**Hand-over note: case packer for a food cannery**

I visited a cannery that still fills cartons by hand. They need a top-load case packer with a two-axis robot. Other canners have the same line, so plan for 40 machines a year.

**The job**
- Cans: 153 mm diameter, 114 mm high, 2.2 kg full. They arrive upright in single file and must stay upright.
- Cartons: 328 x 486 x 125 mm, six cans each (2 x 3), arriving open with 164 mm flaps standing.
- Rate: 8 cartons a minute, two shifts a day.
- Payload: 50 kg, for heavier packs later at a slower pace.

**Fitting the line**
- Cans travel 1,015 mm above the floor, cartons 655 mm. The lines are parallel, 740 mm between centres.
- Cans enter from the operator's side. Cartons enter opposite and leave on the operator's side.
- Room: 2.4 m across the lines, 4.6 m along them with conveyors, 3.2 m high.
- The floor takes 1,400 kg.
- Supply comes from overhead: 380 V three-phase, 50 Hz, 8 kW. Air is 6 bar.

**Conditions and safety**
- Packing hall at 5 to 35 °C; cans may be damp, and surfaces are wiped down.
- An emergency stop or power cut must not drop cans or let the robot fall.
- Guarding to ISO 13857 and ISO 13855.

**Money and making**
- Works cost should stay under 38,000 euros.
- We have the usual machine builder's shop: machining, sheet metal, welding, assembly and printing. Regular suppliers offer castings, forgings, mouldings, extrusions, gears, springs, rubber, heat treatment and coatings, besides catalogue drives and controls.

## Design

**What the arm has to do**

Six cans weigh 13 kg, but the 50 kg payload sizes the drives. Platform and gripping head add about 17 kg, so the wrist carries 67 kg. Collected cans cross about 460 mm to the carton and go down 355 mm, after a lift to clear the guides. At 8 cartons a minute each cycle has 7.5 s.

**Linked arm or straight slides**

A linear gantry would do the job, but its vertical motor, rails and cable chain would ride on the crossing carriage, above the food line. An arm with a motor at the elbow is simpler to draw, but a 30 kg motor and reducer there adds 30 x 9.81 x 0.6 = 177 N m at the shoulder. That mass would have to be started and stopped in every cycle, and its cables would flex with the arm.

I put both motors on one fixed shoulder axis. One swings the upper arm. The other swings a 330 mm crank, whose tie rod turns the forearm. Two levelling rods and a rocker at the elbow keep the head level, so the arm needs no third servo. This also serves the cost aim.

The shoulder stands at 2,030 mm. The lowest placing point is 1,158 mm from it, so links of 500 and 600 mm would not reach. I use 600 and 700 mm.

**Torque at the shoulder**

With the upper arm level, the static torque is about (67 x 0.6 + 20 x 0.6 + 19 x 0.3) x 9.81 = 570 N m. The 20 kg is forearm, rocker and rods; the 19 kg is the upper arm with the reducer's output flange, so taking all of it at 0.3 m errs on the safe side. The crank axis needs about 510 N m.

A 3 kW servo gives 14.3 N m. Through 40:1 at 92% efficiency that is 526 N m, too little. Through 50:1 it is 658 N m, and the reducer is rated at 650 N m, with a 1,500 N m peak. The 20 N m motor brake holds 1,000 N m at the link. The arm runs at 300 degrees a second up to 20 kg and at 180 with 50 kg.

**Links that stay straight**

A cast arm would need a pattern and still need its bearing seats machined. At 40 a year, 20 mm plates of 6061-T6 are cheaper to start. The upper arm has two, joined by cross blocks. At peak torque the drive plate sees about 29 MPa through the first block screws, even if it carries everything alone.

The tie rod can pull 1,500 / (0.33 x sin 135°) = 6.4 kN, below the roughly 7.8 kN static rating of a 6205 bearing. It pulls 72 mm beside the robot's middle plane. A 100 mm square block, screwed round its rim, therefore keeps the two plates from twisting against each other. The main pivot pins are 25 mm 42CrMo4, in sealed 6205-2RS bearings, because open ones would lose grease and take in damp over two shifts.

**A frame that is also the guard**

The arm hangs from two cross beams in a welded frame of 100 x 100 x 6 mm S235 tube. If both axes peak together, a beam sees about 2 x 1,500 / 0.31 + 1,200 = 10.9 kN. At the middle of its 1.1 m span that gives about 46 MPa. A 10 mm wall would add about 300 kg over 28 m of tube and break the floor limit.

Beam pads and hanger bases are faced after welding, because weld distortion would tilt the shoulder axis. King posts and sloping struts stiffen the upper bays. Panels, doors and cabinet are folded from DC01 sheet and powder coated; windows are polycarbonate.

**Making rows from a single file**

Gripping cans on the moving belt would need tracking. Instead, three cans run against an end stop, with a fence beside them. The belt stops, the fence lifts, and a ball-screw pusher moves the row onto a table. The second row pushes the first ahead of it. The pusher is set down to 400 N so that a jam crushes no can.

The belt runs at 13 x 25.4 x 70/60 = 385 mm/s, so a row fills in 1.2 s. Fence and pusher strokes add 1.3 s. Two rows take about 5 s before acceleration and settling.

**Getting cans past the flaps**

A holder comes down 200 mm over the carton, and sloping guides spread the flaps. Their fingers stand in the gaps between the cans. One air cylinder stops the carton and another holds the next one back. The holder runs on a profile rail with two carriages, and a check valve keeps it up when the air is vented.

**Holding on through a stop**

Six 80 mm cups at 0.7 bar vacuum hold about 6 x 5,027 x 0.07 = 2,100 N, four times the 50 kg load. The ejector takes its air ahead of the safety exhaust valve and sucks without current. The price is that this one air line stays live after a stop.

**Conveyors for damp cans**

Side plates, stands and brackets are 304 stainless, laser cut and folded or sawn from tube. Modular plastic belts slide on HDPE strips. Bed caps and guide strips have one screw each, so they can grow when warm. Shafts, spacers and posts are 303 bar.

**Cables and hoses**

Mains cable comes down a duct on the roof to a lockable isolator, then through the top rails to the cabinet in the left bay. The arm motors' cables follow the left struts. Because no motor rides on a link, only an air hose and a valve cable follow the arm, with a loop at the shoulder and one round the elbow.

**Assembly and service**

Each drive is built on its hanger bracket, lifted straight up, dowelled and held by four M16 bolts. Forearm, platform and head follow pin by pin, then conveyors, pusher, holder, cabinet and guards. Behind each arm motor there is 54 mm to the king post, enough to draw out its 50 mm shaft.

**Check against the brief**

- Eight cartons a minute: to be tested. Row making takes about 5 s of 7.5 s, but arm and carton change must overlap it. Arm and holder must also stand still for 486 / 385 = 1.3 s while a carton crosses the muted outlet curtain; this sequence has yet to be timed.
- 50 kg payload: to be tested in motion. The static torque is covered, 570 against 650 N m, with link masses estimated.
- Cans upright: the levelling rods see to it on the head; to be tested where the rows slide onto the table.
- Belt heights and line spacing: met, at 1,015, 655 and 740 mm; cans enter and cartons leave at the front.
- Room: met, at 2.10 m across, 4.12 m along and 2.83 m high, including pusher, operator box and supply duct, with the doors shut. One open door, on either side, makes it up to 2.5 m across, over the 2.4; the buyer must say if that space is free.
- Mass: estimated at 1,200 kg against 1,400; to be weighed.
- Supply: to be tested. The motors' ratings add up to 2 x 3 + 0.75 + 2 x 0.37 = 7.5 kW of the 8, before losses and controls, but they do not all give full power at once. Air is 6 bar.
- Stop or power cut: brakes and ejector are arranged for it; to be tested with full cans. If the compressor stops too, only the ejector's check valve keeps the vacuum; its holding time must be measured.
- ISO 13857: missed at the carton tunnel. Its mouth is 1,130 mm from the holder and 855 mm from the cylinder that holds the next carton, beyond an arm's reach of 850. A tunnel 210 mm shorter would clear the last two guide posts, but leave only 645 mm. So it is notched round them, with 14 mm on either side of each post, and no one reaches the cylinder past a carton. But the 850 mm applies only to openings up to 120 mm, and this one is 310 mm high. Before release the mouth needs a light curtain, muted only while a carton fills it. The guides reach 20 mm out of the tunnel and would block its beams, so it must stand beyond them, with its muting sensors over the cannery's own carton line. Their places have to be worked out with the buyer. The model doesn't have this curtain yet. Three more places miss the standard. Over the can belt, where beams are blanked, a hand can reach the pusher 290 mm inside; this needs a tunnel. The pusher's opening in the door leaves gaps of 55 to 70 mm, 180 mm from the moving blade's tail, and needs a cover. The 200 mm under the low rails exceeds 180 and needs skirts.
- ISO 13855: missed at full speed. The front curtain is about 290 mm from the cans on the head and 240 mm from the holder; at 2,000 mm/s hand speed that allows only 0.145 and 0.12 s to stop. Before release arm and holder must run slowly enough to stop within those times, curtain and relay included. If it then misses 8 cartons a minute, the line needs an outer fence. A door with a plain switch could be opened while the arm still runs down, so each door has a lock whose spring bolt holds a tongue. The safety relay frees it only when the drives' torque is off and a delay has run, which is to be set above the longest measured stop. After a power cut the doors stay locked until someone uses the auxiliary release.
- Two shifts, damp and temperature: to be tested. Bearing life and weld fatigue must be worked out first.
- Works cost: not yet costed against the 38,000 euros, which must precede release. Two arm drives, plate links, and sawn and laser-cut parts serve it.

Two more points stay open. The controller must keep the elbow between 55 and 135 degrees; at the lower end the links clear each other only down to 45. The bumpers limit each axis alone, so a stop between upper arm and crank must be added. And 300 degrees a second turns the motors at 2,500 rpm, above the 2,000 rpm at which they give their rated power, so heating in that duty must be measured.

design.py (build123d, millimetres) builds the pieces and their assembly, and ends with product, the parts list, where each made piece names the folder of its shop programs. Its other words: bodies: what moves as one, the first standing still; joins: how the copies of a body hold; joints: a tree, each at 0 in the pose drawn; stops: copies that meet at the end of a range; loops: pins that close a linkage; couples: gears, screws, belts and cables; followers: pushed along until they touch; cables: drawn only; order: each copy with the way it comes from, and how far; show: about six seconds of the product at work; yearly: how many are made in a year; spec: the ratings, loads, sizes and flows of such a product; drives: what moves each axis; tools: tool points with their payload. Part 1 of 6:

FILE: design.py
"""Two-axis robot case packer: a crank-and-rod arm in a welded guard frame, with can belt, row pusher and carton station.

X runs along the infeed face, Y with the cans, Z up. The origin is the near corner of the frame, on the floor.
"""

import math
from contextlib import contextmanager

from build123d import *


# Frame
WIDTH, DEPTH, HEIGHT = 1750, 1300, 2400
TUBE, WALL, STRUT_WALL, TUBE_R = 100, 6, 4, 8
POST_Z, LOW_Z, SILL_Z, MID_Z = 150, 200, 830, 1600  # undersides of the posts and rails
TOP_Z = HEIGHT - TUBE
BAY_X, BAY_Y, BAY_Z = WIDTH - 2 * TUBE, DEPTH - 2 * TUBE, TOP_Z - MID_Z - TUBE
MIDDLE_Y = DEPTH / 2
STRUT_W, STRUT_D, STRUT_Y = 80, 60, 57  # the king posts leave room to draw the motors off
STRUT_LEFT, STRUT_RIGHT = (34, 790), (40, 1150)  # slope, and where the upper edge meets the top rail
DUCT, DUCT_HIGH, DUCT_AT, CABLE_HOLE, POST_HOLE, GLAND = 60, 400, (1678, 38), 34, 20, 25
FEED_Y = 240  # where the cables drop from the top rail into the cabinet
RISER_AT, RISER_HOLE = (1682, 32), 44  # from the right front post into the top rail
HAND_HOLE, HAND_HOLE_X, HAND_HOLE_Y = 70, 1590, 160  # by which the cables are drawn round the corners
STRUT_EYES, TRUNKING_Z = (460, 740), 900  # cable eyes along the left struts, and trunking on the rear left post
FOOT_T, FOOT_HIGH, FOOT_OUT, FOOT_SLOT, FOOT_BOLT_Z = 6, 205, 115, (105, 195), 190
SOLE_T, SOLE_OUT, SOLE_IN, SOLE_R, SOLE_HOLES = 10, 122, 112, 125, [(-78, 18), (-53, -53), (18, -78)]

# Panels, doors and panes
SHEET, FLANGE, GAP = 2, 25, 2
EDGE_BREAK = 0.3  # on the cut edges that a hand meets, of pieces too large to tumble
PANEL_HIGH, PANEL_WINDOW, PANEL_SCREW_IN = BAY_Z - 2 * GAP, (1165, 395), 15
SHIM = (30, (-7, 10))  # fills the gap at each screw of panels and cabinet
PANEL_SCREWS, END_PANEL_SCREWS = (-560, 0, 560), (-400, 0, 400)
ROOF_T, ROOF_IN, ROOF_SCREW_IN, ROOF_SCREWS = 1.5, 72, 84, (-675, -225, 225, 675)
DOOR_W = BAY_Y / 2 - 2 * GAP
TALL_DOOR_Z, TALL_DOOR_H, TALL_WINDOW = (LOW_Z + TUBE + MID_Z) / 2, MID_Z - LOW_Z - TUBE - 2 * GAP, (340, 1095)
SHORT_DOOR_Z, SHORT_DOOR_H, SHORT_WINDOW = (SILL_Z + TUBE + MID_Z) / 2, MID_Z - SILL_Z - TUBE - 2 * GAP, (340, 480)
TALL_HINGES, SHORT_HINGES = [260 * k for k in range(-2, 3)], [-240, 0, 240]
HINGE, HINGE_T, HINGE_HOLE_X, HINGE_HOLE_Y = 60, 6, 19, 17
NOTCH_X, NOTCH_Y, NOTCH_RIM = -4, (18, 228), 50  # the pusher's opening in the near door
PANE_T, PANE_LAP, STUD_IN = 5, 30, 15
PULL_X, PULL_Y, PULL_RIM, PULL_D, PULL_DEEP, PULL_LIP = 226, 330, 54, 44, 26, 12
SWITCH_X, SWITCH_DOWN, SWITCH_EARS = 215, 28, 24  # door switches, which lock, and their actuators
DOOR_LOCK_EARS, TONGUE = 50, (12, 4, 12)  # the switch's own screws; the actuator's tongue is so wide, thick and long

# Light curtains and clear guards
# Level beams cross the infeed face in two tiers, and upright beams from rail to rail; only those that end on a conveyor are blanked.
# The outlet curtain watches the room over the carton belt, and is muted only while a carton passes and arm and holder stand still.
CURTAIN, CURTAIN_END, CURTAIN_LONG, CURTAIN_Z = 30, 8, 510, (560, 1340)
CROSS_CURTAIN_LONG, CROSS_CURTAIN_Z = 1530, (260, 1620)
CURTAIN_SLOT, CURTAIN_RECESS, CURTAIN_EAR = 4, 10, 4  # the far screw of a bar has 2 of travel each way
OUTLET_Y, OUTLET_Z, OUTLET_SCREWS = 80, 930, (-50, -130)
GUARD_T, GUARD_X, GUARD_Z, GUARD_LAP = 8, (87, 1663), (280, 1620), 13  # the lines of screws, and the sheet beyond them
GUARD_POST_SCREWS, GUARD_RAIL_SCREWS, GUARD_GATE, GUARD_NOTCH = (500, 950, 1400), (300, 700, 1130, 1230, 1500), (434, (485, 970)), (124, 60)
SILL_PANE_SCREWS = (-480, -160, 160, 480)
TUNNEL_HIGH, TUNNEL_END, TUNNEL_TABS, TUNNEL_SCREW_Z = 310, 2060, (1390, 1790), -34  # it ends an arm's reach from the clamp
TUNNEL_NOTCH = 48, 132  # round the last guide posts and their knobs: width, and height over the belt
TUNNEL_FLANGE, TUNNEL_TIES, TUNNEL_TIE_Z = 40, (-180, -60, 60, 180), 25

# Control cabinet
CAB_W, CAB_H, CAB_DEEP, CAB_OUT, CAB_RIM = BAY_Y - 12, BAY_Z - 2 * GAP, 300, 50, 33  # clear of the fillet welds in the bay's corners
CAB_GAP, CAB_FLANGE, CAB_PIVOT, PIVOT_D = 3, 22, (14, 12), 18
CAB_DOOR_W, CAB_DOOR_H = CAB_W / 2 - CAB_RIM - 1.5 * CAB_GAP, CAB_H - 2 * CAB_RIM - 2 * CAB_GAP
CAB_BOLTS, CAB_ENTRIES, ENTRY_D, FEED_D = (-470, 0, 470), [(-500, 60), (500, 60)], 63, 56
ENTRY_WAYS, ENTRY_PCD = 12, 44
SHELL_EARTH, DOOR_EARTH, FRAME_EARTH = (400, 70), (180, 13), 1020  # on the cabinet's floor, on each door's lower flange, and on the rail
MULLION, MULLION_T, MULLION_IN, MULLION_SCREWS, LUG_DOWN = 90, 5, 28, (25, 254), 53
CATCH_AT, CATCH_EARS, LOCK_AT, LOCK_SCREWS, KEY_Y = (32, -180), 18, (70, -30), (-17, 72), 45
LAP, LAP_FOAM, EDGE_SEAL = 16, 4, 4  # the near leaf laps behind the locked one; foam and seal are squeezed by a quarter
BOARD_W, BOARD_H, BOARD_T, BOSS_D, BOSS_HIGH = 900, 480, 3, 25, 17
BOARD_BOLTS = [(x, y) for x in (-430, 430) for y in (-220, 220)]
DRIVE_ROW, DUCT_ROW, RAIL_ROW, DIN_LONG = 120, -25, -140, 800
DIN_SCREWS, WIREWAY_SCREWS = (-390, -130, 130, 390), (-350, 0, 350)
WALL_UNITS = {"Arm servo drive": ((90, 180, 190), (-340, 340)), "Pusher servo drive": ((55, 170, 170), (-245,)), "Belt inverter": ((72, 142, 150), (145, 235)),
              "Mains filter": ((60, 180, 80), (-160,)), "Braking resistor": ((60, 185, 30), (-60, 40))}  # width, height, depth; places along the plate
RAIL_UNITS = {"Main breaker": ((54, 85, 72), (-365,)), "Branch breaker": ((54, 85, 72), (-308,)), "Drive breaker": ((54, 85, 72), (-251,)), "Contactor": ((45, 80, 90), (-198, -150)),
              "Power supply": ((63, 125, 115), (-88,)), "Safety relay": ((45, 100, 115), (-32,)), "Controller": ((110, 90, 85), (50,)), "Circuit protector": ((22, 90, 90), (120,)),
              "Terminal row": ((200, 50, 45), (260,))}
FAN_AT, FAN, FAN_HOLES, FILTER_AT, FILTER_T = (300, 225), 120, 105, (215, 200), 12

# Operator box, isolator, signal tower, stop button and air set
ARM_X, ARM_Z, ARM_OUT, ARM_TUBE, ARM_WALL, ARM_JOINT, ARM_SOCKET = 1705, 1990, 262, 60, 5, 74, 36
ARM_PLATE_HOLES = [(x, z) for x in (-26, 26) for z in (-46, 46)]
ARM_START, ARM_BEND, ARM_END = 12, 66, 62  # where the tubes stop in wall joint, elbow and coupling
BOX_W, BOX_H, BOX_D, BOX_TOP, BOX_YAW = 340, 350, 130, 1700, 55
BOX_WINDOW, BOX_WINDOW_Y, FACE_PLATE, FACE_STUDS = (296, 286), -10, (326, 330), (-140, 140, -159, 150)
SCREEN, SCREEN_Y, SCREEN_CUT, SCREEN_SCREWS = (272, 196), 25, (246, 176), (129, 91)
BUTTONS, BUTTON_Y, BUTTON_HOLE = (95, 35, -30, -100), -115, 22.3
GRIP_LONG, GRIP_Z, COVER_SCREWS, COUPLING_PCD = 250, 45, (-130, 130), 90
COVER_W, COVER_SCREW_IN = BOX_W - 2 * SHEET - 0.6, 12
ISOLATOR_Z, ISOLATOR_BOX, ISOLATOR_SCREWS, ISOLATOR_GLANDS, ISOLATOR_CABLE_Z = 1370, (96, 175, 72), 72, (30, 46), 1518
STOP_AT, STOP_BOX, STOP_SCREWS = (38, 1300), (70, 110, 55), 44  # where the cartons are fed
TOWER_AT, TOWER_SCREWS, TOWER_BASE, TOWER_LENS = (36, 120), 32, 100, 45
AIR_SET_Z, AIR_SET_EARS, EXHAUST_X, ISLAND_X, ISLAND_EARS = 760, 35, 440, 700, 70

# Robot: angles count from +X toward +Z; "across" is measured from the middle plane toward +Y
SHOULDER = Vector(980, MIDDLE_Y, 2030)
UPPER_ARM, FOREARM, CRANK = 600, 700, 330
UPPER_ANGLE, FORE_ANGLE = -42, 211
UPPER_LIMITS, FORE_LIMITS, OVERRUN = (-72, 5), (189, 262), 3  # for 800 x 350 at the wrist
UPPER_LEVER, LOWER_LEVER, UPPER_LEVER_ANGLE = 160, 285, 67
LOWER_LEVER_ANGLE = UPPER_LEVER_ANGLE + 90
LINK_T, LEVER_T, POCKET_DEEP = 20, 15, 8
FORE_IN, ARM_NEAR, ARM_FAR, CRANK_IN = 110, -88, 62, 88  # inner faces, across
HUB_NEAR, HUB_FAR, LUG_NEAR, ROD_GAP = -68, 38, -85, 3
SHOULDER_R, ELBOW_R, FORE_R, CRANK_R, TIE_R, ROD_R, ROD_W, LEVER_R, LUG_R = 70, 45, (50, 58, 42), 42, 36, 26, 42, 50, 40
ARM_BLOCK, ARM_BLOCK_AT, ARM_BLOCK_PITCH = 100, 110, 36  # square bar
ARM_BLOCK_BEVEL = 38  # clear of the level rod down to an elbow of 45 degrees
ARM_BLOCK_SCREWS = [(i * ARM_BLOCK_PITCH, j * ARM_BLOCK_PITCH) for i, j in ((-1, -1), (0, -1), (1, -1), (1, 0), (0, 1), (-1, 1))]  # round the rim
FORE_BLOCKS, BLOCK, BLOCK_SCREWS = (445, 580), (80, 30), (-26, 0, 26)
SHOULDER_BLOCK, SHOULDER_SCREWS = 50, (-13, 13)  # inside the ring of flange screws
ARM_POCKET, FORE_POCKETS = (250, 535, 64), [(65, 270, 72), (392, 640, 62)]
MAIN_BEARING, ROD_BEARING = (25, 52, 15), (15, 35, 16)  # 6205 and 3202
MAIN_LIP, ROD_LIP, MAIN_SLEEVE, ROD_SLEEVE, SLEEVE_PLAY, SLIP = 46, 29, 32, 20, 1, 0.02
MAIN_SEAT, ROD_SEAT = MAIN_BEARING[1] - 0.025, ROD_BEARING[1] - 0.025  # N7 in aluminium, finished with a boring head
MAIN_CAP, ROD_CAP = (48, 8), (36, 5)
HUB_D, HUB_PCD, HUB_PILOT = 90, 72, 3
OUTPUT_D, OUTPUT_PCD, OUTPUT_PILOT, OUTPUT_SCREWS = 100, 80, 4, range(30, 360, 30)  # ISO 9409-1-80-11-M8 flange
DOWEL_SLOT = 2  # a dowel that only clocks a piece has 1 of travel each way
REDUCER_PILOT, REDUCER_PCD, REDUCER_SEAT, REDUCER_LONG, RATIO = 140, 168, 38, 175, 50  # 140 class planetary
HUB_SCREW = (19, 8, 154)  # clamps the motor shaft
MOTOR, MOTOR_PILOT, MOTOR_PCD, MOTOR_SHAFT, MOTOR_LONG = 130, 110, 145, 24, 230  # 130 flange servo motor
OUTPUT_FACE = CRANK_IN + LINK_T - OUTPUT_PILOT
HANGER_IN, HANGER_HALF, ANCHOR_D = OUTPUT_FACE + REDUCER_SEAT - LINK_T, 170, 50
FACING = 3  # milled off the pads and the hanger bases after welding
PAD_T, PAD_W, PAD_LONG, PAD_DOWEL_DEEP, BEAM_X = 22, 80, 560, 14, 155
BASE_T, BASE_HALF, BASE_FROM, BASE_DEEP, BASE_BOLTS, BASE_DOWEL = 22, 195, 115, 145, (172, 240), 206
DOWEL_TIGHT = 7.97  # reamed under size: the dowels hang in the bases by their grip, and slide in the pads
HANGER_TOP = TOP_Z - PAD_T - BASE_T - SHOULDER.Z
RIB_T, RIB_X, RIB_OUT, RIB_DOWN = 12, 120, 115, 130
ARM_HOSES, FORE_HOSES, EYE_HIGH = -15, -60, 100  # where the hoses run, across and over the blocks
ELBOW_LOOP, ELBOW_LOOP_ANGLES = 95, (10, -70)  # their bow round the back of the rocker hub
BUMPER_D, BUMPER_LONG, BUMPER_R, BUMPER_OFF, STOP_PIN, STOP_SPIGOT, STOP_EAR_R = 140, 25, 230, 8, 40, 30, 55

# Platform and head
LUG_HIGH, PLATFORM_X, PLATFORM_W, HEAD_X = 43, (-290, 45), 210, -105
LUG_SCREWS, BRACKET_SCREWS, HEAD_SQUARE, HEAD_DOWELS = (-22, 22), (-262, -190, 22), 100, 35
MANIFOLD, CUP_PLATE = (210, 370, 35), (280, 450, 12)
SEAL, SEAL_R, CORD, GROOVE = (174, 328), 12, 3, (4, 2.3)  # O-ring 310 x 3, squeezed by 23%
CHANNEL_W, CHANNEL_DEEP, PORT_AT, G14 = 12, 6, (0, -153), 13.16  # G1/4 ports
MANIFOLD_SCREWS = [(x, y) for x in (-96, 96) for y in (-120, -40, 40, 120)] + [(x, y) for x in (-60, 60) for y in (-175, 175)]
EJECTOR_AT, EJECTOR_EARS, CUP_HIGH = (-60, -203), 52, 28
CAN_D, CAN_H, CAN_WALL, LOOSE_CANS = 153, 114, 0.4, (-615, 215)
CUPS = [(x * CAN_D / 2, y * CAN_D) for x in (-1, 1) for y in (-1, 0, 1)]

# Conveyors: heights count from the belt's top
CAN_X, CAN_Z, CAN_W, CAN_ENDS, SPLICE_Y = 440, 1015, 270, (-2000, 1295), -720
CARTON_X, CARTON_Z, CARTON_W, CARTON_ENDS = 1180, 655, 422, (-440, 2120)
SIDE_T, SIDE_TOP, SIDE_LOW, SIDE_FLANGE = 3, -5, -165, 45
BELT_T, BELT_IN, BELT_PITCH, WHEEL_R, WHEEL_TEETH, WHEEL_IN = 10, 8, 25.4, 48, 13, 70
SHAFT_D, SHAFT_IN, SHAFT_Z, SHAFT_OVER, DRIVE_OVER = 25, 90, -BELT_T - WHEEL_R, 50, 152
CAN_DRIVE_Y = 1135  # its gear motor draws off ahead of the rear post
KEY, KEY_DEEP, KEY_LONG = (8, 7), 4, 32  # DIN 6885
UNIT_PAD, UNIT_BOLTS, RING_SCREW = (140, 76, 12), 99, 31.5  # UCFL205
GEAR_OUT, GEAR_W, TORQUE_ARM, TORQUE_T, GEAR_PCD = 58, 92, 160, 4, 85  # size 050 worm gear
STRIP_W, STRIP_LOW, STRIP_Z, STRIP_PITCH = 20, -26, -18, 200
STRIP_HOLE = 7  # ISO 273 coarse, for the long rows of M6 bolts
CAN_STRIP, CARTON_STRIP = (-1640, 14, 135), (-260, 12, 50)  # first screw, screws, length past the last
BED, BED_CAP, BED_OVER, CAN_BEDS, CARTON_BEDS = (20, 12), (26, 6, 10), 100, (0,), (-70, 70)  # bars under the belts, and their wear caps
SPACER_D, SPACER_Z, ROLLER_D = 16, (-36, -130), 28
CAN_SPACERS, CARTON_SPACERS = (-1700, -1350, -940, -500, 10, 330, 720, 1000), (-140, 280, 660, 900, 1300, 1620, 1850)
SPLICE, SPLICE_HOLES = (70, 125), [(y, z) for y in (-18, 18) for z in (-33, -128)]
GUIDE_T, GUIDE_H, GUIDE_Z, BACK_T, BACK_H, ROD_D, ROD_LONG = 12, 60, 78, 14, 36, 12, 200
DOVETAIL, DOVETAIL_PLAY = (18, 24, 5), 0.2  # root, tip and height of the rail's tongue
CAN_GUIDE_SCREW, CARTON_GUIDE_SCREW = 370, 420  # the one screw of each guide strip, which slides on its rail as it warms
CAN_LANE, CAN_GUIDE_ENDS, NEAR_POSTS, FAR_POSTS = (385, 545), (-1960, 410), (-1500, -560, 135, 265), (-1500, -875, 40, 295)
CARTON_LANE, CARTON_GUIDE_ENDS, CARTON_POSTS = 166, (-400, 2080), (-90, 240, 1060, 1890)
POST_D, POST_SPAN, POST_FLAT, POST_SEAT, POST_SCREWS, KNOB_STUD = 20, (-132, 100), 6, 7, (-42, -98), 20
LEG, LEG_WALL, LEG_R, LEG_X, LEG_LOW, PLATE_T, SEAT_DEEP, SEAT_BOLTS = 40, 2, 4, 112, 100, 6, 96, (24, 34)
FLOOR_STANDS, RAIL_STANDS, SHOE, SHOE_BOLTS = (-1760, -840), (TUBE / 2, DEPTH - TUBE / 2), (120, 56), 45
SHOE_HOLE, SEAT_SLOT = 11, (10, 16)  # play for the weldments, and to bring the conveyors into line with the head
CROSS_Z, LOW_CROSS_Z, TIE_Z, SPINE, SPINE_R, PORTAL_X = 530, 235, 650, 60, 10, 390
CAN_SEAT_Z, CARTON_SEAT_Z, SHOE_Z = CAN_Z + SIDE_LOW - PLATE_T, CARTON_Z + SIDE_LOW - PLATE_T, LOW_Z + TUBE + PLATE_T

# Row pusher, table and carton station
BRACKET_T, BRACKET_OUT, BRACKET_DOWN, BRACKET_TOP, BRACKET_FLANGE, BRACKET_HOLE = 4, 280, 150, -4, 42, 25
BRACKET_TIE, BRACKET_HEEL = 55, 130  # down from its top: an M8 into a spacer that ties both side plates, and an M6 into a clinch nut
BRACKET_TOP_HOLES, TABLE_BRACKETS = (105, 240), (500, 840)
PUSHER_Y, PUSHER_Z, PUSHER_FEET, PUSHER_STROKE, PUSHER_REAR, PUSHER_MOTOR_Y = 610, 1080, 42, 200, -215, 470
PUSHER_BRACKETS = tuple(PUSHER_Y + s * PUSHER_FEET - BRACKET_HOLE for s in (-1, 1))
BLADE_T, BLADE_R, BLADE_Z, BLADE_TAIL, BLADE_SCREWS = 6, 12, (1030, 1115), 195, [(y, z) for y in (-28, 28) for z in (-24, 22)]
ROW = 3 * CAN_D + 1
TABLE_T, TABLE_X, TABLE_W, TABLE_FENCE = 3, (573, 884), 478, 45
END_STOP_T, END_STOP_Z, END_STOP_SCREWS, SENSOR_AT, SENSOR_EARS = 4, (8, 125), [(30, -45), (30, -85)], (25, 20), 16
QUEUE_Y, QUEUE_EYE, QUEUE_SCREWS = 385, 25, (-50, -80)  # the sensor that sees a fourth can waiting
FENCE_T, FENCE_Z, FENCE_START, FENCE_STROKE = 8, (45, 81), 414, 80  # keeps the row in line while the belt runs, and lifts for the pusher
SLIDE, SLIDE_Z, SLIDE_RODS, SLIDE_PLATE, SLIDE_SCREWS = (48, 110, 140), 32, 42, (36, (142, 158)), [(y, z) for y in (-24, 24) for z in (30, 75)]  # its cylinder
HOLDER, HOLDER_TUBE, HOLDER_Z = (500, 560), (30, 60), 1080
HOLDER_POST, HOLDER_STROKE, CHEEK_T, CHEEK_HOOK, CHEEK_LOW = (1582, 546), 200, 6, 15, 34  # the post stands clear of a flap that lies flat
LIFT_PLATE, LIFT_Y, LIFT_BOLTS = (160, 700, 10), 630, 62
RAIL, RAIL_AT, RAIL_SCREWS = (20, 460, 17.5), (600, 680), range(-210, 211, 60)  # size 20 profile rail
CARRIAGE, CARRIAGE_SCREWS, CARRIAGE_Z = (44, 77.5, 30), (32, 36), (715, 865)
SADDLE_T, SADDLE_Y, SADDLE_Z = 8, (526, 626), (676, 904)
LIFT, LIFT_CAP, LIFT_SCREWS, LIFT_OUT, LIFT_AT, LIFT_FOOT = (47, 294), 28, 32.5, 26, (1582, 660, 300), (90, 75)  # ISO 15552, 32 mm bore
FLAP_T, FLAP_TOP, FLAP_DROP, FLAP_MOUTH, FLAP_WIDE = 2, 20, 118, (157, 235), (444, 290)  # at the sides and at the ends
FINGER_TIP, FINGER_W, FINGERS = (137, 217), 90, ((-CAN_D / 2, CAN_D / 2), (0,))  # they stand between the cans, over 20 inside the flaps
CARTON, CARTON_WALL, CARTON_FLAP, GATE_Y, GATE_Z, GATE_STROKE = (328, 486, 125), 4, 164, 401, 25, 50
GATE_SCREWS, GATE_EYE = [(0, -50), (50, -50)], 50
WAITING_Y, CLAMP_Y, CLAMP_OUT, CLAMP_SCREWS = 1100, 1190, 50, [(-13, -48), (13, -48)]  # holds the next carton clear of holder and flaps
CLAMP_EYE_Y = WAITING_Y - CARTON[1]  # the clamp shuts when the carton ahead reaches this sensor

# Fasteners
PITCH = {4: 0.7, 5: 0.8, 6: 1, 8: 1.25, 10: 1.5, 12: 1.75, 16: 2}
CLEAR = {4: 4.5, 5: 5.5, 6: 6.6, 8: 9, 10: 11, 12: 13.5, 16: 17.5}
SINK = {5: 11.2, 6: 13.44, 8: 17.92, 10: 22.4}  # ISO 10642
SOCKET_HEAD = {4: 7, 5: 8.5, 6: 10, 8: 13, 10: 16}  # ISO 4762
BUTTON_HEAD = {4: (7.6, 2.2), 5: (9.5, 2.75), 6: (10.5, 3.3), 8: (14, 4.4)}  # ISO 7380
HEXAGON = {4: (7, 2.8, 3.2), 5: (8, 3.5, 4.7), 6: (10, 4, 5.2), 8: (13, 5.3, 6.8), 12: (18, 7.5, 10.8), 16: (24, 10, 14.8)}  # flats, bolt head, nut
WASHER = {8: (8.4, 16, 1.6), 12: (13, 24, 2.5), 16: (17, 30, 3)}  # ISO 7089
LARGE_WASHER, NYLON_WASHER, THIN_NUT = (6.4, 18, 1.6), (6.4, 12, 1.6), (16, 5)  # M6, M6 and M10 x 1.25
CLINCH_HOLE, CLINCH_BODY = {4: 5.4, 5: 6.4, 6: 8.7}, {4: (7.9, 2), 5: (8.7, 2), 6: (11, 4)}
DOWEL, TERMINAL_T, TOOTHED = 8, 1, (5.3, 10, 0.6)  # DIN 6798 A washer

X, Y, Z = Vector(1, 0, 0), Vector(0, 1, 0), Vector(0, 0, 1)
UP, DOWN = (Align.CENTER, Align.CENTER, Align.MIN), (Align.CENTER, Align.CENTER, Align.MAX)
CUT = Mode.SUBTRACT


def polar(r, angle):
    return r * math.cos(math.radians(angle)), r * math.sin(math.radians(angle))


def swing(r, angle):
    """A step in the robot's plane."""
    x, z = polar(r, angle)
    return Vector(x, 0, z)


ELBOW = SHOULDER + swing(UPPER_ARM, UPPER_ANGLE)
WRIST = ELBOW + swing(FOREARM, FORE_ANGLE)
CRANK_PIN, TIE_PIN = SHOULDER + swing(CRANK, FORE_ANGLE), ELBOW + swing(CRANK, FORE_ANGLE)
UPPER_STEP, LOWER_STEP = swing(UPPER_LEVER, UPPER_LEVER_ANGLE), swing(LOWER_LEVER, LOWER_LEVER_ANGLE)


# ---------------------------------------------------------------- features that the pieces share

def at(point, z=Z, x=None):
    return Plane(origin=Vector(point), x_dir=x, z_dir=z).location


def lifted(points, z):
    return [(x, y, z) for x, y in points]


def ring(diameter, angles):
    return [polar(diameter / 2, a) for a in angles]


def block(x, y, z, mode=Mode.ADD, r=0):
    """A box between three pairs of coordinates; r rounds its upright edges."""
    with BuildSketch(Plane.XY.offset(min(z))) as plan:
        with Locations((sum(x) / 2, sum(y) / 2)):
            RectangleRounded(abs(x[1] - x[0]), abs(y[1] - y[0]), r) if r else Rectangle(abs(x[1] - x[0]), abs(y[1] - y[0]))
    extrude(plan.sketch, amount=abs(z[1] - z[0]), dir=Z, mode=mode)


def both(size):
    return -size / 2, size / 2


def pegs(d, length, points, way=Z):
    with Locations(*[at(p, way) for p in points]):
        Cylinder(d / 2, length, align=UP)


def holes(d, depth, points, out=Z):
    """Holes sunk from points on the face that looks along out."""
    with Locations(*[at(p, out) for p in points]):
        Cylinder(d / 2, depth, align=DOWN, mode=CUT)


def tapped(m, depth, points, out=Z):
    """Blind threads, with the core hole two pitches deeper."""
    holes(m, depth, points, out)
    holes(round(m - PITCH[m], 1), depth + 2 * PITCH[m], points, out)


def countersunk(m, depth, points, out=Z):
    holes(CLEAR[m], depth, points, out)
    with Locations(*[at(p, out) for p in points]):
        Cone(CLEAR[m] / 2, SINK[m] / 2, (SINK[m] - CLEAR[m]) / 2, align=DOWN, mode=CUT)


def counterbored(m, depth, points, out=Z):
    holes(CLEAR[m], depth, points, out)
    holes(SOCKET_HEAD[m] + 2, m + 0.5, points, out)


def seat(d, depth, point, out=Z, lead=0.5):
    """A fitted bore with its lead-in."""
    holes(d, depth, [point], out)
    with Locations(at(point, out)):
        Cone(d / 2, d / 2 + lead, lead, align=DOWN, mode=CUT)


def prism(points, length, plane=Plane.XY, mode=Mode.ADD, r=0):
    with BuildSketch(plane) as outline:
        with BuildLine():
            Polyline(*points, close=True)
        make_face()
        if r:
            fillet(outline.vertices(), r)
    extrude(outline.sketch, amount=length, dir=plane.z_dir, mode=mode)


def turned(*points, mode=Mode.ADD):
    """A body of revolution about Z, from (radius, z) corners."""
    with BuildSketch(Plane.XZ) as section:
        with BuildLine():
            Polyline(*points, close=True)
        make_face()
    revolve(section.sketch, axis=Axis.Z, mode=mode)


def belted(*circles):
    """The outline that a string takes round circles (x, y, r), given anticlockwise."""
    def side(a, b):
        turn = math.atan2(b[1] - a[1], b[0] - a[0]) - math.acos((a[2] - b[2]) / math.dist(a[:2], b[:2]))
        return [(c[0] + c[2] * math.cos(turn), c[1] + c[2] * math.sin(turn)) for c in (a, b)]

    sides = [side(a, b) for a, b in zip(circles, circles[1:] + circles[:1])]
    with BuildSketch() as outline:
        with BuildLine():
            for (start, end), (after, _) in zip(sides, sides[1:] + sides[:1]):
                Line(start, end)
                TangentArc(end, after, tangent=Vector(end) - Vector(start))
        make_face()
    return outline.sketch


def window(size, thickness, centre=(0, 0)):
    """A round-ended opening."""
    with BuildSketch() as opening:
        with Locations(centre):
            SlotOverall(max(size), min(size), rotation=0 if size[0] > size[1] else 90)
    extrude(opening.sketch, amount=thickness, mode=CUT)


def tube(axis, length, w, h, wall, r, mitres=(0, 0)):
    """Hollow section from 0 to length on its axis; a mitre moves the cut along the axis as w grows."""
    plane = {"X": Plane.YZ, "Y": Plane.ZX, "Z": Plane.XY}[axis]
    extra = w if any(mitres) else 0
    with BuildSketch(plane.offset(-extra)) as section:
        RectangleRounded(w, h, r)
        RectangleRounded(w - 2 * wall, h - 2 * wall, r - wall, mode=CUT)
    extrude(section.sketch, amount=length + 2 * extra)
    if extra:
        for place, mitre, keep in ((0, mitres[0], Keep.TOP), (length, mitres[1], Keep.BOTTOM)):
            split(bisect_by=Plane(plane.z_dir * place, z_dir=plane.z_dir - plane.x_dir * math.tan(math.radians(mitre))), keep=keep)


def folded(points, t, r, length, plane=Plane.XY):
    """Sheet folded along a line through the middle of its thickness, with inside radius r."""
    points = [Vector(p) for p in points]
    normals = [Z.cross(b - a).normalized() for a, b in zip(points, points[1:])]
    shifts = [(a + b) * (t / 2 / (1 + a.dot(b))) for a, b in zip(normals[:1] + normals, normals + normals[-1:])]
    with BuildSketch(plane) as section:
        with BuildLine():
            Polyline(*[p + s for p, s in zip(points, shifts)], *[p - s for p, s in zip(points, shifts)][::-1], close=True)
        make_face()
        for k in range(1, len(points) - 1):
            inside = shifts[k] * math.copysign(1, normals[k - 1].cross(normals[k]).Z)
            for corner, radius in ((points[k] + inside, r), (points[k] - inside, r + t)):
                fillet(min(section.vertices(), key=lambda v: (Vector(v) - corner).length), radius)
    extrude(section.sketch, amount=length, dir=plane.z_dir)


def flange(start, end, t, high, wider=(0, 0)):
    """Folds a flange up from the edge start to end of a sheet that lies on its left, at an inside radius of t."""
    along = (Vector(end) - Vector(start)).normalized()
    length = (Vector(end) - Vector(start)).length
    plane = Plane(Vector(end), x_dir=along.cross(Z), z_dir=-along)
    with BuildSketch(plane) as bend:
        with Locations((0, 2 * t)):
            Circle(2 * t)
            Circle(t, mode=CUT)
        Rectangle(2 * t, 2 * t, align=Align.MIN, mode=Mode.INTERSECT)
    extrude(bend.sketch, amount=length)
    prism([(t, 2 * t), (2 * t, 2 * t), (2 * t, high), (t, high)], length + sum(wider), plane.offset(-wider[1]))


def tray(w, h, high, t=SHEET):
    """A panel with its face on z = 0 and four flanges, whose corners nearly close."""
    x, y = w / 2 - 2 * t, h / 2 - 2 * t
    block((-x, x), (-y, y), (0, t))
    corners = [(-x, -y), (x, -y), (x, y), (-x, y)]
    for start, end in zip(corners, corners[1:] + corners[:1]):
        flange(start, end, t, high, (t - 0.3, t - 0.3))


def break_edges(part, t, size):
    """Breaks the cut edges of a sheet that is t thick, but for round holes, reliefs and a tray's closed corners. A size of 0 leaves it as cut."""
    if size:
        cut = [face for face in part.faces() if 2 * face.area < t * face.outer_wire().length]
        skin = {edge for face in part.faces() if face not in cut for edge in face.edges()}
        corners = [face for face in cut if face.geom_type == GeomType.PLANE and face.area < 3 * t * t]
        chamfer([edge for face in cut if face not in corners for edge in face.edges() if edge in skin and not edge.is_closed], size)


# ---------------------------------------------------------------- frame

def curtain_screws(length):
    return both(length - 2 * CURTAIN_END)


def post(side, end, door_z, hinges):
    """side: -1 on the left, end: -1 at the front."""
    tube("Z", TOP_Z - POST_Z, TUBE, TUBE, WALL, TUBE_R)
    face = TUBE / 2
    holes(CLEAR[12], WALL, [(side * face, 0, FOOT_BOLT_Z - POST_Z)], X * side)
    holes(CLEAR[12], WALL, [(0, end * face, FOOT_BOLT_Z - POST_Z)], Y * end)
    holes(5, WALL, [(side * face, end * (HINGE_HOLE_X - face), door_z + z + dz - POST_Z) for z in hinges for dz in both(2 * HINGE_HOLE_Y)], X * side)
    if end < 0:
        holes(5, WALL, [(0, face, z + dz - POST_Z) for z in CURTAIN_Z for dz in curtain_screws(CURTAIN_LONG)], Y)
    else:
        holes(5, WALL, [(side * (face - GUARD_X[0]), face, z - POST_Z) for z in GUARD_POST_SCREWS], Y)


def make_post_front_left():
    with BuildPart() as part:
        post(-1, -1, TALL_DOOR_Z, TALL_HINGES)
    return part.part


def make_post_rear_left():
    x, z = STOP_AT[0] - TUBE / 2, STOP_AT[1] - POST_Z
    with BuildPart() as part:
        post(-1, 1, TALL_DOOR_Z, TALL_HINGES)
        holes(5, WALL, [(dx, TUBE / 2, AIR_SET_Z - POST_Z) for dx in both(2 * AIR_SET_EARS)], Y)  # air set
        holes(5, WALL, [(x, TUBE / 2, z + dz) for dz in both(2 * STOP_SCREWS)], Y)
        holes(POST_HOLE, TUBE, [(x, TUBE / 2, z)], Y)
        holes(5, WALL, [(TUBE / 2, 0, TRUNKING_Z + dz - POST_Z) for dz in WIREWAY_SCREWS], X)
    return part.part


def make_post_front_right():
    x = ARM_X - WIDTH + TUBE / 2
    with BuildPart() as part:
        post(1, -1, SHORT_DOOR_Z, SHORT_HINGES)
        holes(6, WALL, [(x + dx, -TUBE / 2, ARM_Z + dz - POST_Z) for dx, dz in ARM_PLATE_HOLES], -Y)
        holes(POST_HOLE, WALL, [(x, -TUBE / 2, ARM_Z - POST_Z)], -Y)
        holes(5, WALL, [(-TUBE / 2, 0, ISOLATOR_Z + z - POST_Z) for z in both(2 * ISOLATOR_SCREWS)], -X)
        holes(POST_HOLE, WALL, [(-TUBE / 2, y, ISOLATOR_CABLE_Z - POST_Z) for y in both(ISOLATOR_GLANDS[0])], -X)
        holes(5, WALL, [(-TUBE / 2, OUTLET_Y - TUBE / 2, OUTLET_Z + z - POST_Z) for z in curtain_screws(CURTAIN_LONG)], -X)
    return part.part


def make_post_rear_right():
    with BuildPart() as part:
        post(1, 1, SHORT_DOOR_Z, SHORT_HINGES)
    return part.part


def rail_holes(d, points, out):
    """points: (x, y) in the rail's plan; out: Z for its top, -Z for its underside."""
    holes(d, WALL, lifted(points, out.Z * TUBE / 2), out)


def long_top_rail():
    """The outer face is at -y."""
    tube("X", WIDTH - TUBE, TUBE, TUBE, WALL, TUBE_R, (45, -45))
    middle = (WIDTH - TUBE) / 2
    rail_holes(5, [(middle + x, PANEL_SCREW_IN - TUBE / 2) for x in PANEL_SCREWS], -Z)
    rail_holes(5, [(middle + x, ROOF_SCREW_IN - TUBE / 2) for x in ROOF_SCREWS], Z)


def make_top_rail_front():
    with BuildPart() as part:
        long_top_rail()
        rail_holes(CABLE_HOLE, [(DUCT_AT[0] - TUBE / 2, DUCT_AT[1] - TUBE / 2)], Z)
        rail_holes(RISER_HOLE, [(RISER_AT[0] - TUBE / 2, RISER_AT[1] - TUBE / 2)], -Z)
        holes(HAND_HOLE, WALL, [(HAND_HOLE_X - TUBE / 2, TUBE / 2, 0)], Y)
    return part.part


def make_top_rail_rear():
    with BuildPart() as part:
        long_top_rail()
    return part.part


def make_top_rail_left():
    """It runs along its x toward the front, with its outer face at -y."""
    tower = DEPTH - TUBE / 2 - TOWER_AT[1], TOWER_AT[0] - TUBE / 2
    with BuildPart() as part:
        tube("X", DEPTH - TUBE, TUBE, TUBE, WALL, TUBE_R, (45, -45))
        rail_holes(6, [((DEPTH - TUBE) / 2 + x, 0) for x in CAB_BOLTS], -Z)
        rail_holes(FEED_D, [(DEPTH - TUBE / 2 - FEED_Y, 0)], -Z)
        holes(HAND_HOLE, WALL, [(DEPTH - TUBE / 2 - HAND_HOLE_Y, TUBE / 2, 0)], Y)
        rail_holes(POST_HOLE, [tower], Z)
        rail_holes(5, [(tower[0] + x, tower[1]) for x in both(2 * TOWER_SCREWS)], Z)
    return part.part


def make_top_rail_right():
    with BuildPart() as part:
        tube("X", DEPTH - TUBE, TUBE, TUBE, WALL, TUBE_R, (45, -45))
        rail_holes(5, [((DEPTH - TUBE) / 2 + x, PANEL_SCREW_IN - TUBE / 2) for x in END_PANEL_SCREWS], -Z)
    return part.part


def long_middle_rail():
    tube("X", BAY_X, TUBE, TUBE, WALL, TUBE_R)
    rail_holes(5, [(BAY_X / 2 + x, PANEL_SCREW_IN - TUBE / 2) for x in PANEL_SCREWS], Z)


def cross_curtain_holes(z):
    """z: from the rail's axis."""
    holes(5, WALL, [(BAY_X / 2 + x, TUBE / 2, z) for x in curtain_screws(CROSS_CURTAIN_LONG)], Y)


def make_middle_rail_front():
    with BuildPart() as part:
        long_middle_rail()
        cross_curtain_holes(CROSS_CURTAIN_Z[1] - MID_Z - TUBE / 2)
    return part.part


def make_middle_rail_rear():
    with BuildPart() as part:
        long_middle_rail()
        holes(5, WALL, [(WIDTH - TUBE - x, -TUBE / 2, GUARD_Z[1] - MID_Z - TUBE / 2) for x in GUARD_RAIL_SCREWS], -Y)
    return part.part


def short_middle_rail():
    tube("X", BAY_Y, TUBE, TUBE, WALL, TUBE_R)
    rail_holes(5, [(BAY_Y / 2 + s * (BAY_Y / 4 - SWITCH_X) + x, -8) for s in (-1, 1) for x in both(2 * DOOR_LOCK_EARS)], -Z)


def make_middle_rail_left():
    with BuildPart() as part:
        short_middle_rail()
        rail_holes(6, [(BAY_Y / 2 + x, 0) for x in CAB_BOLTS], Z)
        holes(5, WALL, [(DEPTH - TUBE - FRAME_EARTH, TUBE / 2, 0)], Y)  # earth screw
    return part.part


def make_middle_rail_right():
    with BuildPart() as part:
        short_middle_rail()
        rail_holes(5, [(BAY_Y / 2 + x, PANEL_SCREW_IN - TUBE / 2) for x in END_PANEL_SCREWS], Z)
    return part.part


SHOES_X = [CAN_X - LEG_X, CAN_X + LEG_X, CARTON_X - PORTAL_X, CARTON_X + PORTAL_X]


def long_low_rail():
    tube("X", BAY_X, TUBE, TUBE, WALL, TUBE_R)
    rail_holes(6, [(x + dx - TUBE, 0) for x in SHOES_X for dx in both(2 * SHOE_BOLTS)], Z)


def make_low_rail():
    with BuildPart() as part:
        long_low_rail()
        cross_curtain_holes(CROSS_CURTAIN_Z[0] - LOW_Z - TUBE / 2)
    return part.part


def make_low_rail_rear():
    valves = [x + dx for x, ears in ((EXHAUST_X, AIR_SET_EARS), (ISLAND_X, ISLAND_EARS)) for dx in both(2 * ears)]
    with BuildPart() as part:
        long_low_rail()
        holes(5, WALL, [(x - TUBE, -TUBE / 2, 0) for x in valves], -Y)
        holes(5, WALL, [(x - TUBE, TUBE / 2, GUARD_Z[0] - LOW_Z - TUBE / 2) for x in GUARD_RAIL_SCREWS], Y)
    return part.part


def make_cross_rail():
    with BuildPart() as part:
        tube("X", BAY_Y, TUBE, TUBE, WALL, TUBE_R)
    return part.part


def make_cross_rail_right():
    """Low rail and sill: the holder's lift stands on their inner faces, at +y."""
    with BuildPart() as part:
        tube("X", BAY_Y, TUBE, TUBE, WALL, TUBE_R)
        holes(8, WALL, [(LIFT_Y + x - TUBE, TUBE / 2, 0) for x in both(2 * LIFT_BOLTS)], Y)
        holes(5, WALL, [(BAY_Y / 2 + x, -TUBE / 2, 0) for x in SILL_PANE_SCREWS], -Y)
    return part.part


def make_king_post():
    with BuildPart() as part:
        tube("Z", BAY_Z, STRUT_W, STRUT_D, STRUT_WALL, TUBE_R)
    return part.part


def strut_run(slope, top):
    """How far the strut's axis runs across, from the post to the top rail."""
    return top - TUBE + STRUT_W / 2 / math.sin(math.radians(slope))


def strut(slope, top, eyes=()):
    with BuildPart() as part:
        tube("Z", strut_run(slope, top) / math.cos(math.radians(slope)), STRUT_W, STRUT_D, STRUT_WALL, TUBE_R, (slope, slope - 90))
        for z in eyes:
            holes(6, STRUT_D, [(0, STRUT_D / 2, z)], Y)
    return part.part


def make_left_strut():
    return strut(*STRUT_LEFT, STRUT_EYES)


def make_right_strut():
    return strut(STRUT_RIGHT[0], WIDTH - STRUT_RIGHT[1])


def make_supply_duct():
    with BuildPart() as part:
        tube("Z", DUCT_HIGH, DUCT, DUCT, LEG_WALL, LEG_R)
    return part.part


def make_duct_cap():
    with BuildPart() as part:
        block(both(DUCT), both(DUCT), (0, FOOT_T), r=LEG_R)
        holes(GLAND, FOOT_T, [(0, 0, FOOT_T)])
    return part.part


def make_cable_gland():
    with BuildPart() as part:
        pegs(GLAND, 8, [(0, 0, -8)])
        hexagon(30, (0, 18))
        turned((0, 18), (14, 18), (11, 27), (0, 27))
        holes(14, 35, [(0, 0, 27)])
    return part.part


BASE_HOLES = [(x, y) for x in both(2 * BEAM_X) for y in BASE_BOLTS]


def make_beam_pad():
    with BuildPart() as part:
        block(both(PAD_W), both(PAD_LONG), (0, PAD_T), r=6)
        holes(16, PAD_T, [(0, s * y, PAD_T) for s in (-1, 1) for y in BASE_BOLTS])
        holes(6, PAD_T, [(0, ARM_HOSES, PAD_T)])
        holes(DOWEL, PAD_DOWEL_DEEP, [(0, s * BASE_DOWEL, 0) for s in (-1, 1)], -Z)
        with Locations(*[(0, s * BASE_DOWEL, PAD_DOWEL_DEEP) for s in (-1, 1)]):
            Cone(DOWEL / 2, 0, 0.3 * DOWEL, align=UP, mode=CUT)  # the drill's point
    return part.part


def make_foot_cheek():
    """It wraps the post's outer corner, which stands at the origin, and turns out into two gussets."""
    mid, edge = -FOOT_T / 2, TUBE + FOOT_T / 2
    taper = [(-20, FOOT_HIGH), (-FOOT_OUT, FOOT_HIGH), (-FOOT_OUT, 6)]
    with BuildPart() as part:
        folded([(edge, -FOOT_OUT), (edge, mid), (mid, mid), (mid, edge), (-FOOT_OUT, edge)], FOOT_T, TUBE_R, FOOT_HIGH)
        prism(taper, FOOT_T, Plane.YZ.offset(TUBE), CUT)
        prism(taper, FOOT_T, Plane.XZ.offset(-TUBE - FOOT_T), CUT)
        for plane in (Plane.XZ, Plane.YZ.offset(-FOOT_T)):
            with BuildSketch(plane):
                with Locations((TUBE / 2, sum(FOOT_SLOT) / 2 - SOLE_T)):
                    SlotCenterToCenter(FOOT_SLOT[1] - FOOT_SLOT[0], CLEAR[12], rotation=90)
            extrude(amount=FOOT_T, mode=CUT)
    return part.part


def make_foot_sole():
    with BuildPart() as part:
        with BuildSketch() as plan:
            with Locations((-SOLE_OUT, -SOLE_OUT)):
                Rectangle(SOLE_OUT + SOLE_IN, SOLE_OUT + SOLE_IN, align=Align.MIN)
            corners = plan.vertices().sort_by(Axis((0, 0, 0), (1, 1, 0)))
            fillet(corners[1:], 5)
            fillet(plan.vertices().sort_by(Axis((0, 0, 0), (1, 1, 0)))[0], SOLE_R)
        extrude(amount=SOLE_T)
        holes(18, SOLE_T, lifted(SOLE_HOLES, SOLE_T))  # M16 floor anchors
    return part.part


# ---------------------------------------------------------------- panels, doors and panes

def glazed(size):
    window(size, SHEET)
    holes(5, SHEET, lifted(pane_studs(size), SHEET))


def actuator_studs(hand, y):
    return [(hand * SWITCH_X + x, y) for x in both(2 * SWITCH_EARS)]


def panel(width, screws):
    tray(width - 2 * GAP, PANEL_HIGH, FLANGE)
    for s in (-1, 1):
        holes(CLEAR[5], SHEET, [(x, s * PANEL_HIGH / 2, PANEL_SCREW_IN) for x in screws], Y * s)


def make_bay_shim():
    with BuildPart() as part:
        block(both(SHIM[0]), SHIM[1], (0, GAP), r=1)
        window((7, 27), GAP, (0, 10))
    return part.part


def make_window_panel(edge=EDGE_BREAK):
    with BuildPart() as part:
        panel(BAY_X, PANEL_SCREWS)
        glazed(PANEL_WINDOW)
        break_edges(part, SHEET, edge)
    return part.part


def make_end_panel(edge=EDGE_BREAK):
    with BuildPart() as part:
        panel(BAY_Y, END_PANEL_SCREWS)
        break_edges(part, SHEET, edge)
    return part.part


ROOF_HOLES = [(x, y) for x in ROOF_SCREWS for y in both(DEPTH - 2 * ROOF_SCREW_IN)]


def make_roof(edge=EDGE_BREAK):
    with BuildPart() as part:
        block(both(WIDTH - 2 * ROOF_IN), both(DEPTH - 2 * ROOF_IN), (0, ROOF_T), r=5)
        holes(CLEAR[5], ROOF_T, lifted(ROOF_HOLES, ROOF_T))
        break_edges(part, ROOF_T, edge)
    return part.part


def hinge_holes(hand, hinges):
    """hand: 1 for a door that hangs on its -x edge."""
    return [(hand * (HINGE_HOLE_X - BAY_Y / 4), y + dy) for y in hinges for dy in both(2 * HINGE_HOLE_Y)]


def door(hand, height, hinges, pull_y):
    tray(DOOR_W, height, FLANGE)
    holes(CLINCH_HOLE[5], SHEET, lifted(hinge_holes(hand, hinges), SHEET))
    holes(PULL_D + 0.5, SHEET, [(hand * PULL_X, pull_y, SHEET)])
    holes(5, SHEET, lifted(actuator_studs(hand, height / 2 + GAP - SWITCH_DOWN), SHEET))


def make_near_door(edge=EDGE_BREAK):
    with BuildPart() as part:
        door(1, TALL_DOOR_H, TALL_HINGES, PULL_Y)
        glazed(TALL_WINDOW)
        block((NOTCH_X - NOTCH_RIM, TALL_WINDOW[0] / 2 + NOTCH_RIM), (NOTCH_Y[0] - NOTCH_RIM, NOTCH_Y[1] + NOTCH_RIM), (0, SHEET), r=4)
        block((NOTCH_X, DOOR_W), NOTCH_Y, (0, FLANGE), CUT, r=4)
        break_edges(part, SHEET, edge)
    return part.part


def make_far_door(edge=EDGE_BREAK):
    with BuildPart() as part:
        door(-1, TALL_DOOR_H, TALL_HINGES, PULL_Y)
        glazed(TALL_WINDOW)
        break_edges(part, SHEET, edge)
    return part.part


def short_door(hand, edge):
    with BuildPart() as part:
        door(hand, SHORT_DOOR_H, SHORT_HINGES, 0)
        glazed(SHORT_WINDOW)
        break_edges(part, SHEET, edge)
    return part.part


def make_near_short_door(edge=EDGE_BREAK):
    return short_door(-1, edge)


def make_far_short_door(edge=EDGE_BREAK):
    return short_door(1, edge)


def pane_studs(size):
    x, y = (s / 2 + PANE_LAP - STUD_IN for s in size)
    middle = [] if max(size) < 600 else [(0, -y), (0, y)] if size[0] > size[1] else [(-x, -80), (x, -80)]
    return [(a, b) for a in (-x, x) for b in (-y, y)] + middle


def pane(size):
    block(both(size[0] + 2 * PANE_LAP), both(size[1] + 2 * PANE_LAP), (0, PANE_T), r=8)
    holes(6.5, PANE_T, lifted(pane_studs(size), PANE_T))


def make_panel_pane():
    with BuildPart() as part:
        pane(PANEL_WINDOW)
    return part.part


def make_near_pane():
    with BuildPart() as part:
        pane(TALL_WINDOW)
        block((NOTCH_X - 10, DOOR_W), (NOTCH_Y[0] - 10, NOTCH_Y[1] + 10), (0, PANE_T), CUT, r=8)
    return part.part


def make_far_pane():
    with BuildPart() as part:
        pane(TALL_WINDOW)
    return part.part


def make_short_pane():
    with BuildPart() as part:
        pane(SHORT_WINDOW)
    return part.part


GUARD_HOLES = ([(x, z) for x in GUARD_X for z in GUARD_POST_SCREWS] + [(x, z) for x in GUARD_RAIL_SCREWS for z in GUARD_Z])
TUNNEL_TIE_HOLES = [(CARTON_X + x, CARTON_Z + TUNNEL_HIGH + TUNNEL_TIE_Z) for x in TUNNEL_TIES]

def rear_guard(left, right):
    """One of two sheets that meet at the cartons' opening; x is the frame's, y the height over the floor."""
    block((left, right), (GUARD_Z[0] - GUARD_LAP, GUARD_Z[1] + GUARD_LAP), (0, GUARD_T), r=4)
    block([CARTON_X + x for x in both(GUARD_GATE[0])], GUARD_GATE[1], (0, GUARD_T), CUT, r=6)
    holes(7, GUARD_T, [(x, z, GUARD_T) for x, z in GUARD_HOLES + TUNNEL_TIE_HOLES if left < x < right])


def make_rear_guard():
    with BuildPart() as part:
        rear_guard(GUARD_X[0] - GUARD_LAP, CARTON_X - GAP)
        block((0, GUARD_NOTCH[0]), [AIR_SET_Z + z for z in both(GUARD_NOTCH[1])], (0, GUARD_T), CUT, r=8)  # air set and its hoses
    return part.part


def make_rear_guard_right():
    with BuildPart() as part:
        rear_guard(CARTON_X + GAP, GUARD_X[1] + GUARD_LAP)
    return part.part


SILL_PANE_HOLES = [(x, y) for x in SILL_PANE_SCREWS for y in both(SILL_Z - LOW_Z)]


def make_sill_pane():
    with BuildPart() as part:
        block(both(BAY_Y - 10), both(SILL_Z - LOW_Z + 2 * GUARD_LAP), (0, GUARD_T), r=8)
        holes(7, GUARD_T, lifted(SILL_PANE_HOLES, GUARD_T))
    return part.part


def make_carton_tunnel(edge=EDGE_BREAK):
    """The underside of its roof is z = 0, and y is the frame's."""
    x, start, screw = (CARTON_W + SHEET) / 2, DEPTH + GUARD_T + 2 * SHEET, TUNNEL_SCREW_Z - TUNNEL_HIGH
    edges = [start - 10] + [y + dy for y in TUNNEL_TABS for dy in both(40)] + [TUNNEL_END + 10]
    with BuildPart() as part:
        folded([(-x, screw - 12), (-x, SHEET / 2), (x, SHEET / 2), (x, screw - 12)], SHEET, SHEET, TUNNEL_END - start, Plane.XZ.offset(-TUNNEL_END))
        for y in zip(edges[::2], edges[1::2]):  # it stands on four tabs, between the conveyor's bolt heads
            block(both(2 * CARTON_W), y, (screw - 12, SIDE_TOP - TUNNEL_HIGH), CUT)
        block(both(2 * CARTON_W), [CARTON_POSTS[-1] + y for y in both(TUNNEL_NOTCH[0])], (screw - 12, TUNNEL_NOTCH[1] - TUNNEL_HIGH), CUT)
        flange((10 - x, start), (x - 10, start), SHEET, TUNNEL_FLANGE)
        for s in (-1, 1):  # bend reliefs
            block((s * (x - 10), s * (x - 10 + SHEET)), (start, start + SHEET), (0, SHEET), CUT)
        holes(CLEAR[6], CARTON_W + 2 * SHEET, [(CARTON_W / 2 + SHEET, y, screw) for y in TUNNEL_TABS], X)
        holes(7, SHEET, [(tie, DEPTH + GUARD_T, TUNNEL_TIE_Z) for tie in TUNNEL_TIES], -Y)
        break_edges(part, SHEET, edge)
    return part.part


def make_curtain_bar(length):
    """A round hole places it, and a slot at the far end takes up the scatter in the screws' distance."""
    near, far = curtain_screws(length)
    with BuildPart() as part:
        block(both(CURTAIN), both(length), (0, CURTAIN), r=2)
        holes(CLEAR[5], CURTAIN, [(0, near, CURTAIN)])
        holes(CURTAIN_RECESS, CURTAIN - CURTAIN_EAR, [(0, near, CURTAIN)])
        window((CLEAR[5], CLEAR[5] + CURTAIN_SLOT), CURTAIN, (0, far))
        with BuildSketch(Plane.XY.offset(CURTAIN_EAR)):  # the head's recess runs out at the end
            with Locations((0, far + CURTAIN_END / 2)):
                SlotCenterToCenter(CURTAIN_END + CURTAIN_SLOT, CURTAIN_RECESS, rotation=90)
        extrude(amount=CURTAIN, mode=CUT)
    return part.part


def make_curtain_strip():
    """It carries the outlet's sender on the can conveyor's side."""
    with BuildPart() as part:
        block(both(CURTAIN), both(CURTAIN_LONG + 10), (0, PLATE_T), r=3)
        holes(5, PLATE_T, [(0, y, PLATE_T) for y in curtain_screws(CURTAIN_LONG)])
        countersunk(6, PLATE_T, [(0, CAN_Z + z - OUTLET_Z, PLATE_T) for z in OUTLET_SCREWS])
    return part.part


def hinge_leaf(side):
    block((side * (HINGE_T + 0.3), side * HINGE / 2), both(HINGE), (0, HINGE_T), r=2)
    countersunk(5, HINGE_T, [(side * HINGE_HOLE_X, y, HINGE_T) for y in both(2 * HINGE_HOLE_Y)])


def make_hinge_fixed_leaf():
    with BuildPart() as part:
        hinge_leaf(-1)
        for y in (-HINGE / 2, HINGE / 4):
            block((-HINGE_T - 3, 0), (y, y + HINGE / 4), (0, HINGE_T))
            pegs(2 * HINGE_T, HINGE / 4, [(0, y, HINGE_T)], Y)
        pegs(5, HINGE, [(0, -HINGE / 2, HINGE_T)], Y)
    return part.part


def make_hinge_moving_leaf():
    with BuildPart() as part:
        hinge_leaf(1)
        block((0, HINGE_T + 3), both(HINGE / 2 - 0.2), (0.3, HINGE_T))
        pegs(2 * HINGE_T - 0.6, HINGE / 2 - 0.2, [(0, 0.1 - HINGE / 4, HINGE_T)], Y)
        holes(5.1, HINGE, [(0, HINGE / 2, HINGE_T)], Y)
    return part.part


def make_door_pull():
    """A flush cup: two fingertips go 24 deep behind the lip at its top."""
    r = PULL_D / 2
    with BuildPart() as part:
        turned((r - 2, -2), (PULL_RIM / 2 - 1, -2), (PULL_RIM / 2, 0), (r, 0), (r, PULL_DEEP), (0, PULL_DEEP), (0, PULL_DEEP - 2), (r - 2, PULL_DEEP - 2))
        with BuildSketch(Plane.XY.offset(-2)) as lip:
            Circle(r - 2)
            split(bisect_by=Plane((0, r - 2 - PULL_LIP, 0), z_dir=Y))
        extrude(lip.sketch, amount=2)
    return part.part


def make_pull_nut():
    with BuildPart() as part:
        turned((PULL_D / 2, SHEET), (PULL_D / 2 + 3, SHEET), (PULL_D / 2 + 3, SHEET + 6), (PULL_D / 2, SHEET + 6))
    return part.part


def make_door_switch():
    """It hangs from the rail at z = 0, and takes its actuator's tongue from -y. The bolt that drops through the tongue is left out."""
    with BuildPart() as part:
        block(both(2 * DOOR_LOCK_EARS + 14), (-12, 12), (-5, 0), r=3)
        block(both(2 * DOOR_LOCK_EARS - 16), (-12, 12), (-SWITCH_DOWN - 12, -5))
        block(both(TONGUE[0] + 6), (-13, TONGUE[2] - 10), [z - SWITCH_DOWN for z in both(TONGUE[1] + 2)], CUT)
        holes(CLEAR[5], 5, [(x, 0, 0) for x in both(2 * DOOR_LOCK_EARS)])
    return part.part


def make_door_actuator():
    with BuildPart() as part:
        block(both(2 * SWITCH_EARS + 14), both(20), (0, 5), r=3)
        face, (wide, thick, long) = TUBE / 2 - 8 - 12 - SHEET, TONGUE
        block(both(32), both(20), (5, face))
        block(both(wide), both(thick), (face, face + long))
        holes(6, thick, [(0, thick / 2, face + long / 2)], Y)  # for the lock's bolt
        holes(CLEAR[5], 5, [(x, 0, 5) for x in both(2 * SWITCH_EARS)])
    return part.part


# ---------------------------------------------------------------- control cabinet: x across, y up, z inward from its front

CAB_PIVOT_X = CAB_W / 2 - CAB_RIM - CAB_GAP - CAB_PIVOT[0]
CAB_POST, LOCK_REACH = CAB_RIM + CAB_GAP - SHEET - NYLON_WASHER[2], MULLION_IN + MULLION_T + 0.1
FAN_SCREWS = [(x, y) for x in both(FAN_HOLES) for y in both(FAN_HOLES)]


def make_cabinet_shell():
    y, back, width = (CAB_H - SHEET) / 2, CAB_DEEP - SHEET / 2, CAB_W - 2 * SHEET
    with BuildPart() as part:
        folded([(-y, SHEET), (-y, back), (y, back), (y, SHEET)], SHEET, SHEET, width, Plane.YZ.offset(-width / 2))
        for s in (-1, 1):
            holes(CLEAR[6], SHEET, [(x, s * CAB_H / 2, CAB_OUT + TUBE / 2) for x in CAB_BOLTS], Y * s)
            holes(CLEAR[8], SHEET, [(x, s * CAB_H / 2, CAB_PIVOT[1]) for x in both(2 * CAB_PIVOT_X)], Y * s)
        holes(FEED_D, SHEET, [(FEED_Y - MIDDLE_Y, CAB_H / 2, CAB_OUT + TUBE / 2)], Y)
        holes(ENTRY_D, SHEET, lifted(CAB_ENTRIES, CAB_DEEP))
        holes(FAN - 6, SHEET, [(FAN_AT[0], -CAB_H / 2, FAN_AT[1])], -Y)
        holes(CLEAR[4], SHEET, [(FAN_AT[0] + x, -CAB_H / 2, FAN_AT[1] + z) for x, z in FAN_SCREWS], -Y)
        holes(5, SHEET, [(SHELL_EARTH[0], -CAB_H / 2, SHELL_EARTH[1])], -Y)
    return part.part


def make_cabinet_end():
    with BuildPart() as part:
        block((0, CAB_DEEP - SHEET), both(CAB_H), (0, SHEET), r=1)
        holes(FAN - 6, SHEET, [(*FILTER_AT, SHEET)])  # the warm air leaves here, through a filter
        holes(CLEAR[4], SHEET, [(FILTER_AT[0] + x, FILTER_AT[1] + y, SHEET) for x, y in FAN_SCREWS])
    return part.part


def make_cabinet_front(edge=EDGE_BREAK):
    with BuildPart() as part:
        block(both(CAB_W), both(CAB_H), (0, SHEET), r=1)
        block(both(CAB_W - 2 * CAB_RIM), both(CAB_H - 2 * CAB_RIM), (0, SHEET), CUT, r=1)
        break_edges(part, SHEET, edge)
    return part.part


def make_door_seal():
    """An edge seal round the cabinet's opening, drawn as it is before the doors press it."""
    w, h = CAB_W - 2 * CAB_RIM, CAB_H - 2 * CAB_RIM
    with BuildPart() as part:
        block(both(w + 4), both(h + 4), (-1, 0), r=3)
        block(both(w), both(h), (0, 3), r=1)
        block(both(w - 2 * EDGE_SEAL), both(h - 2 * EDGE_SEAL), (-1, 3), CUT, r=1)
    return part.part
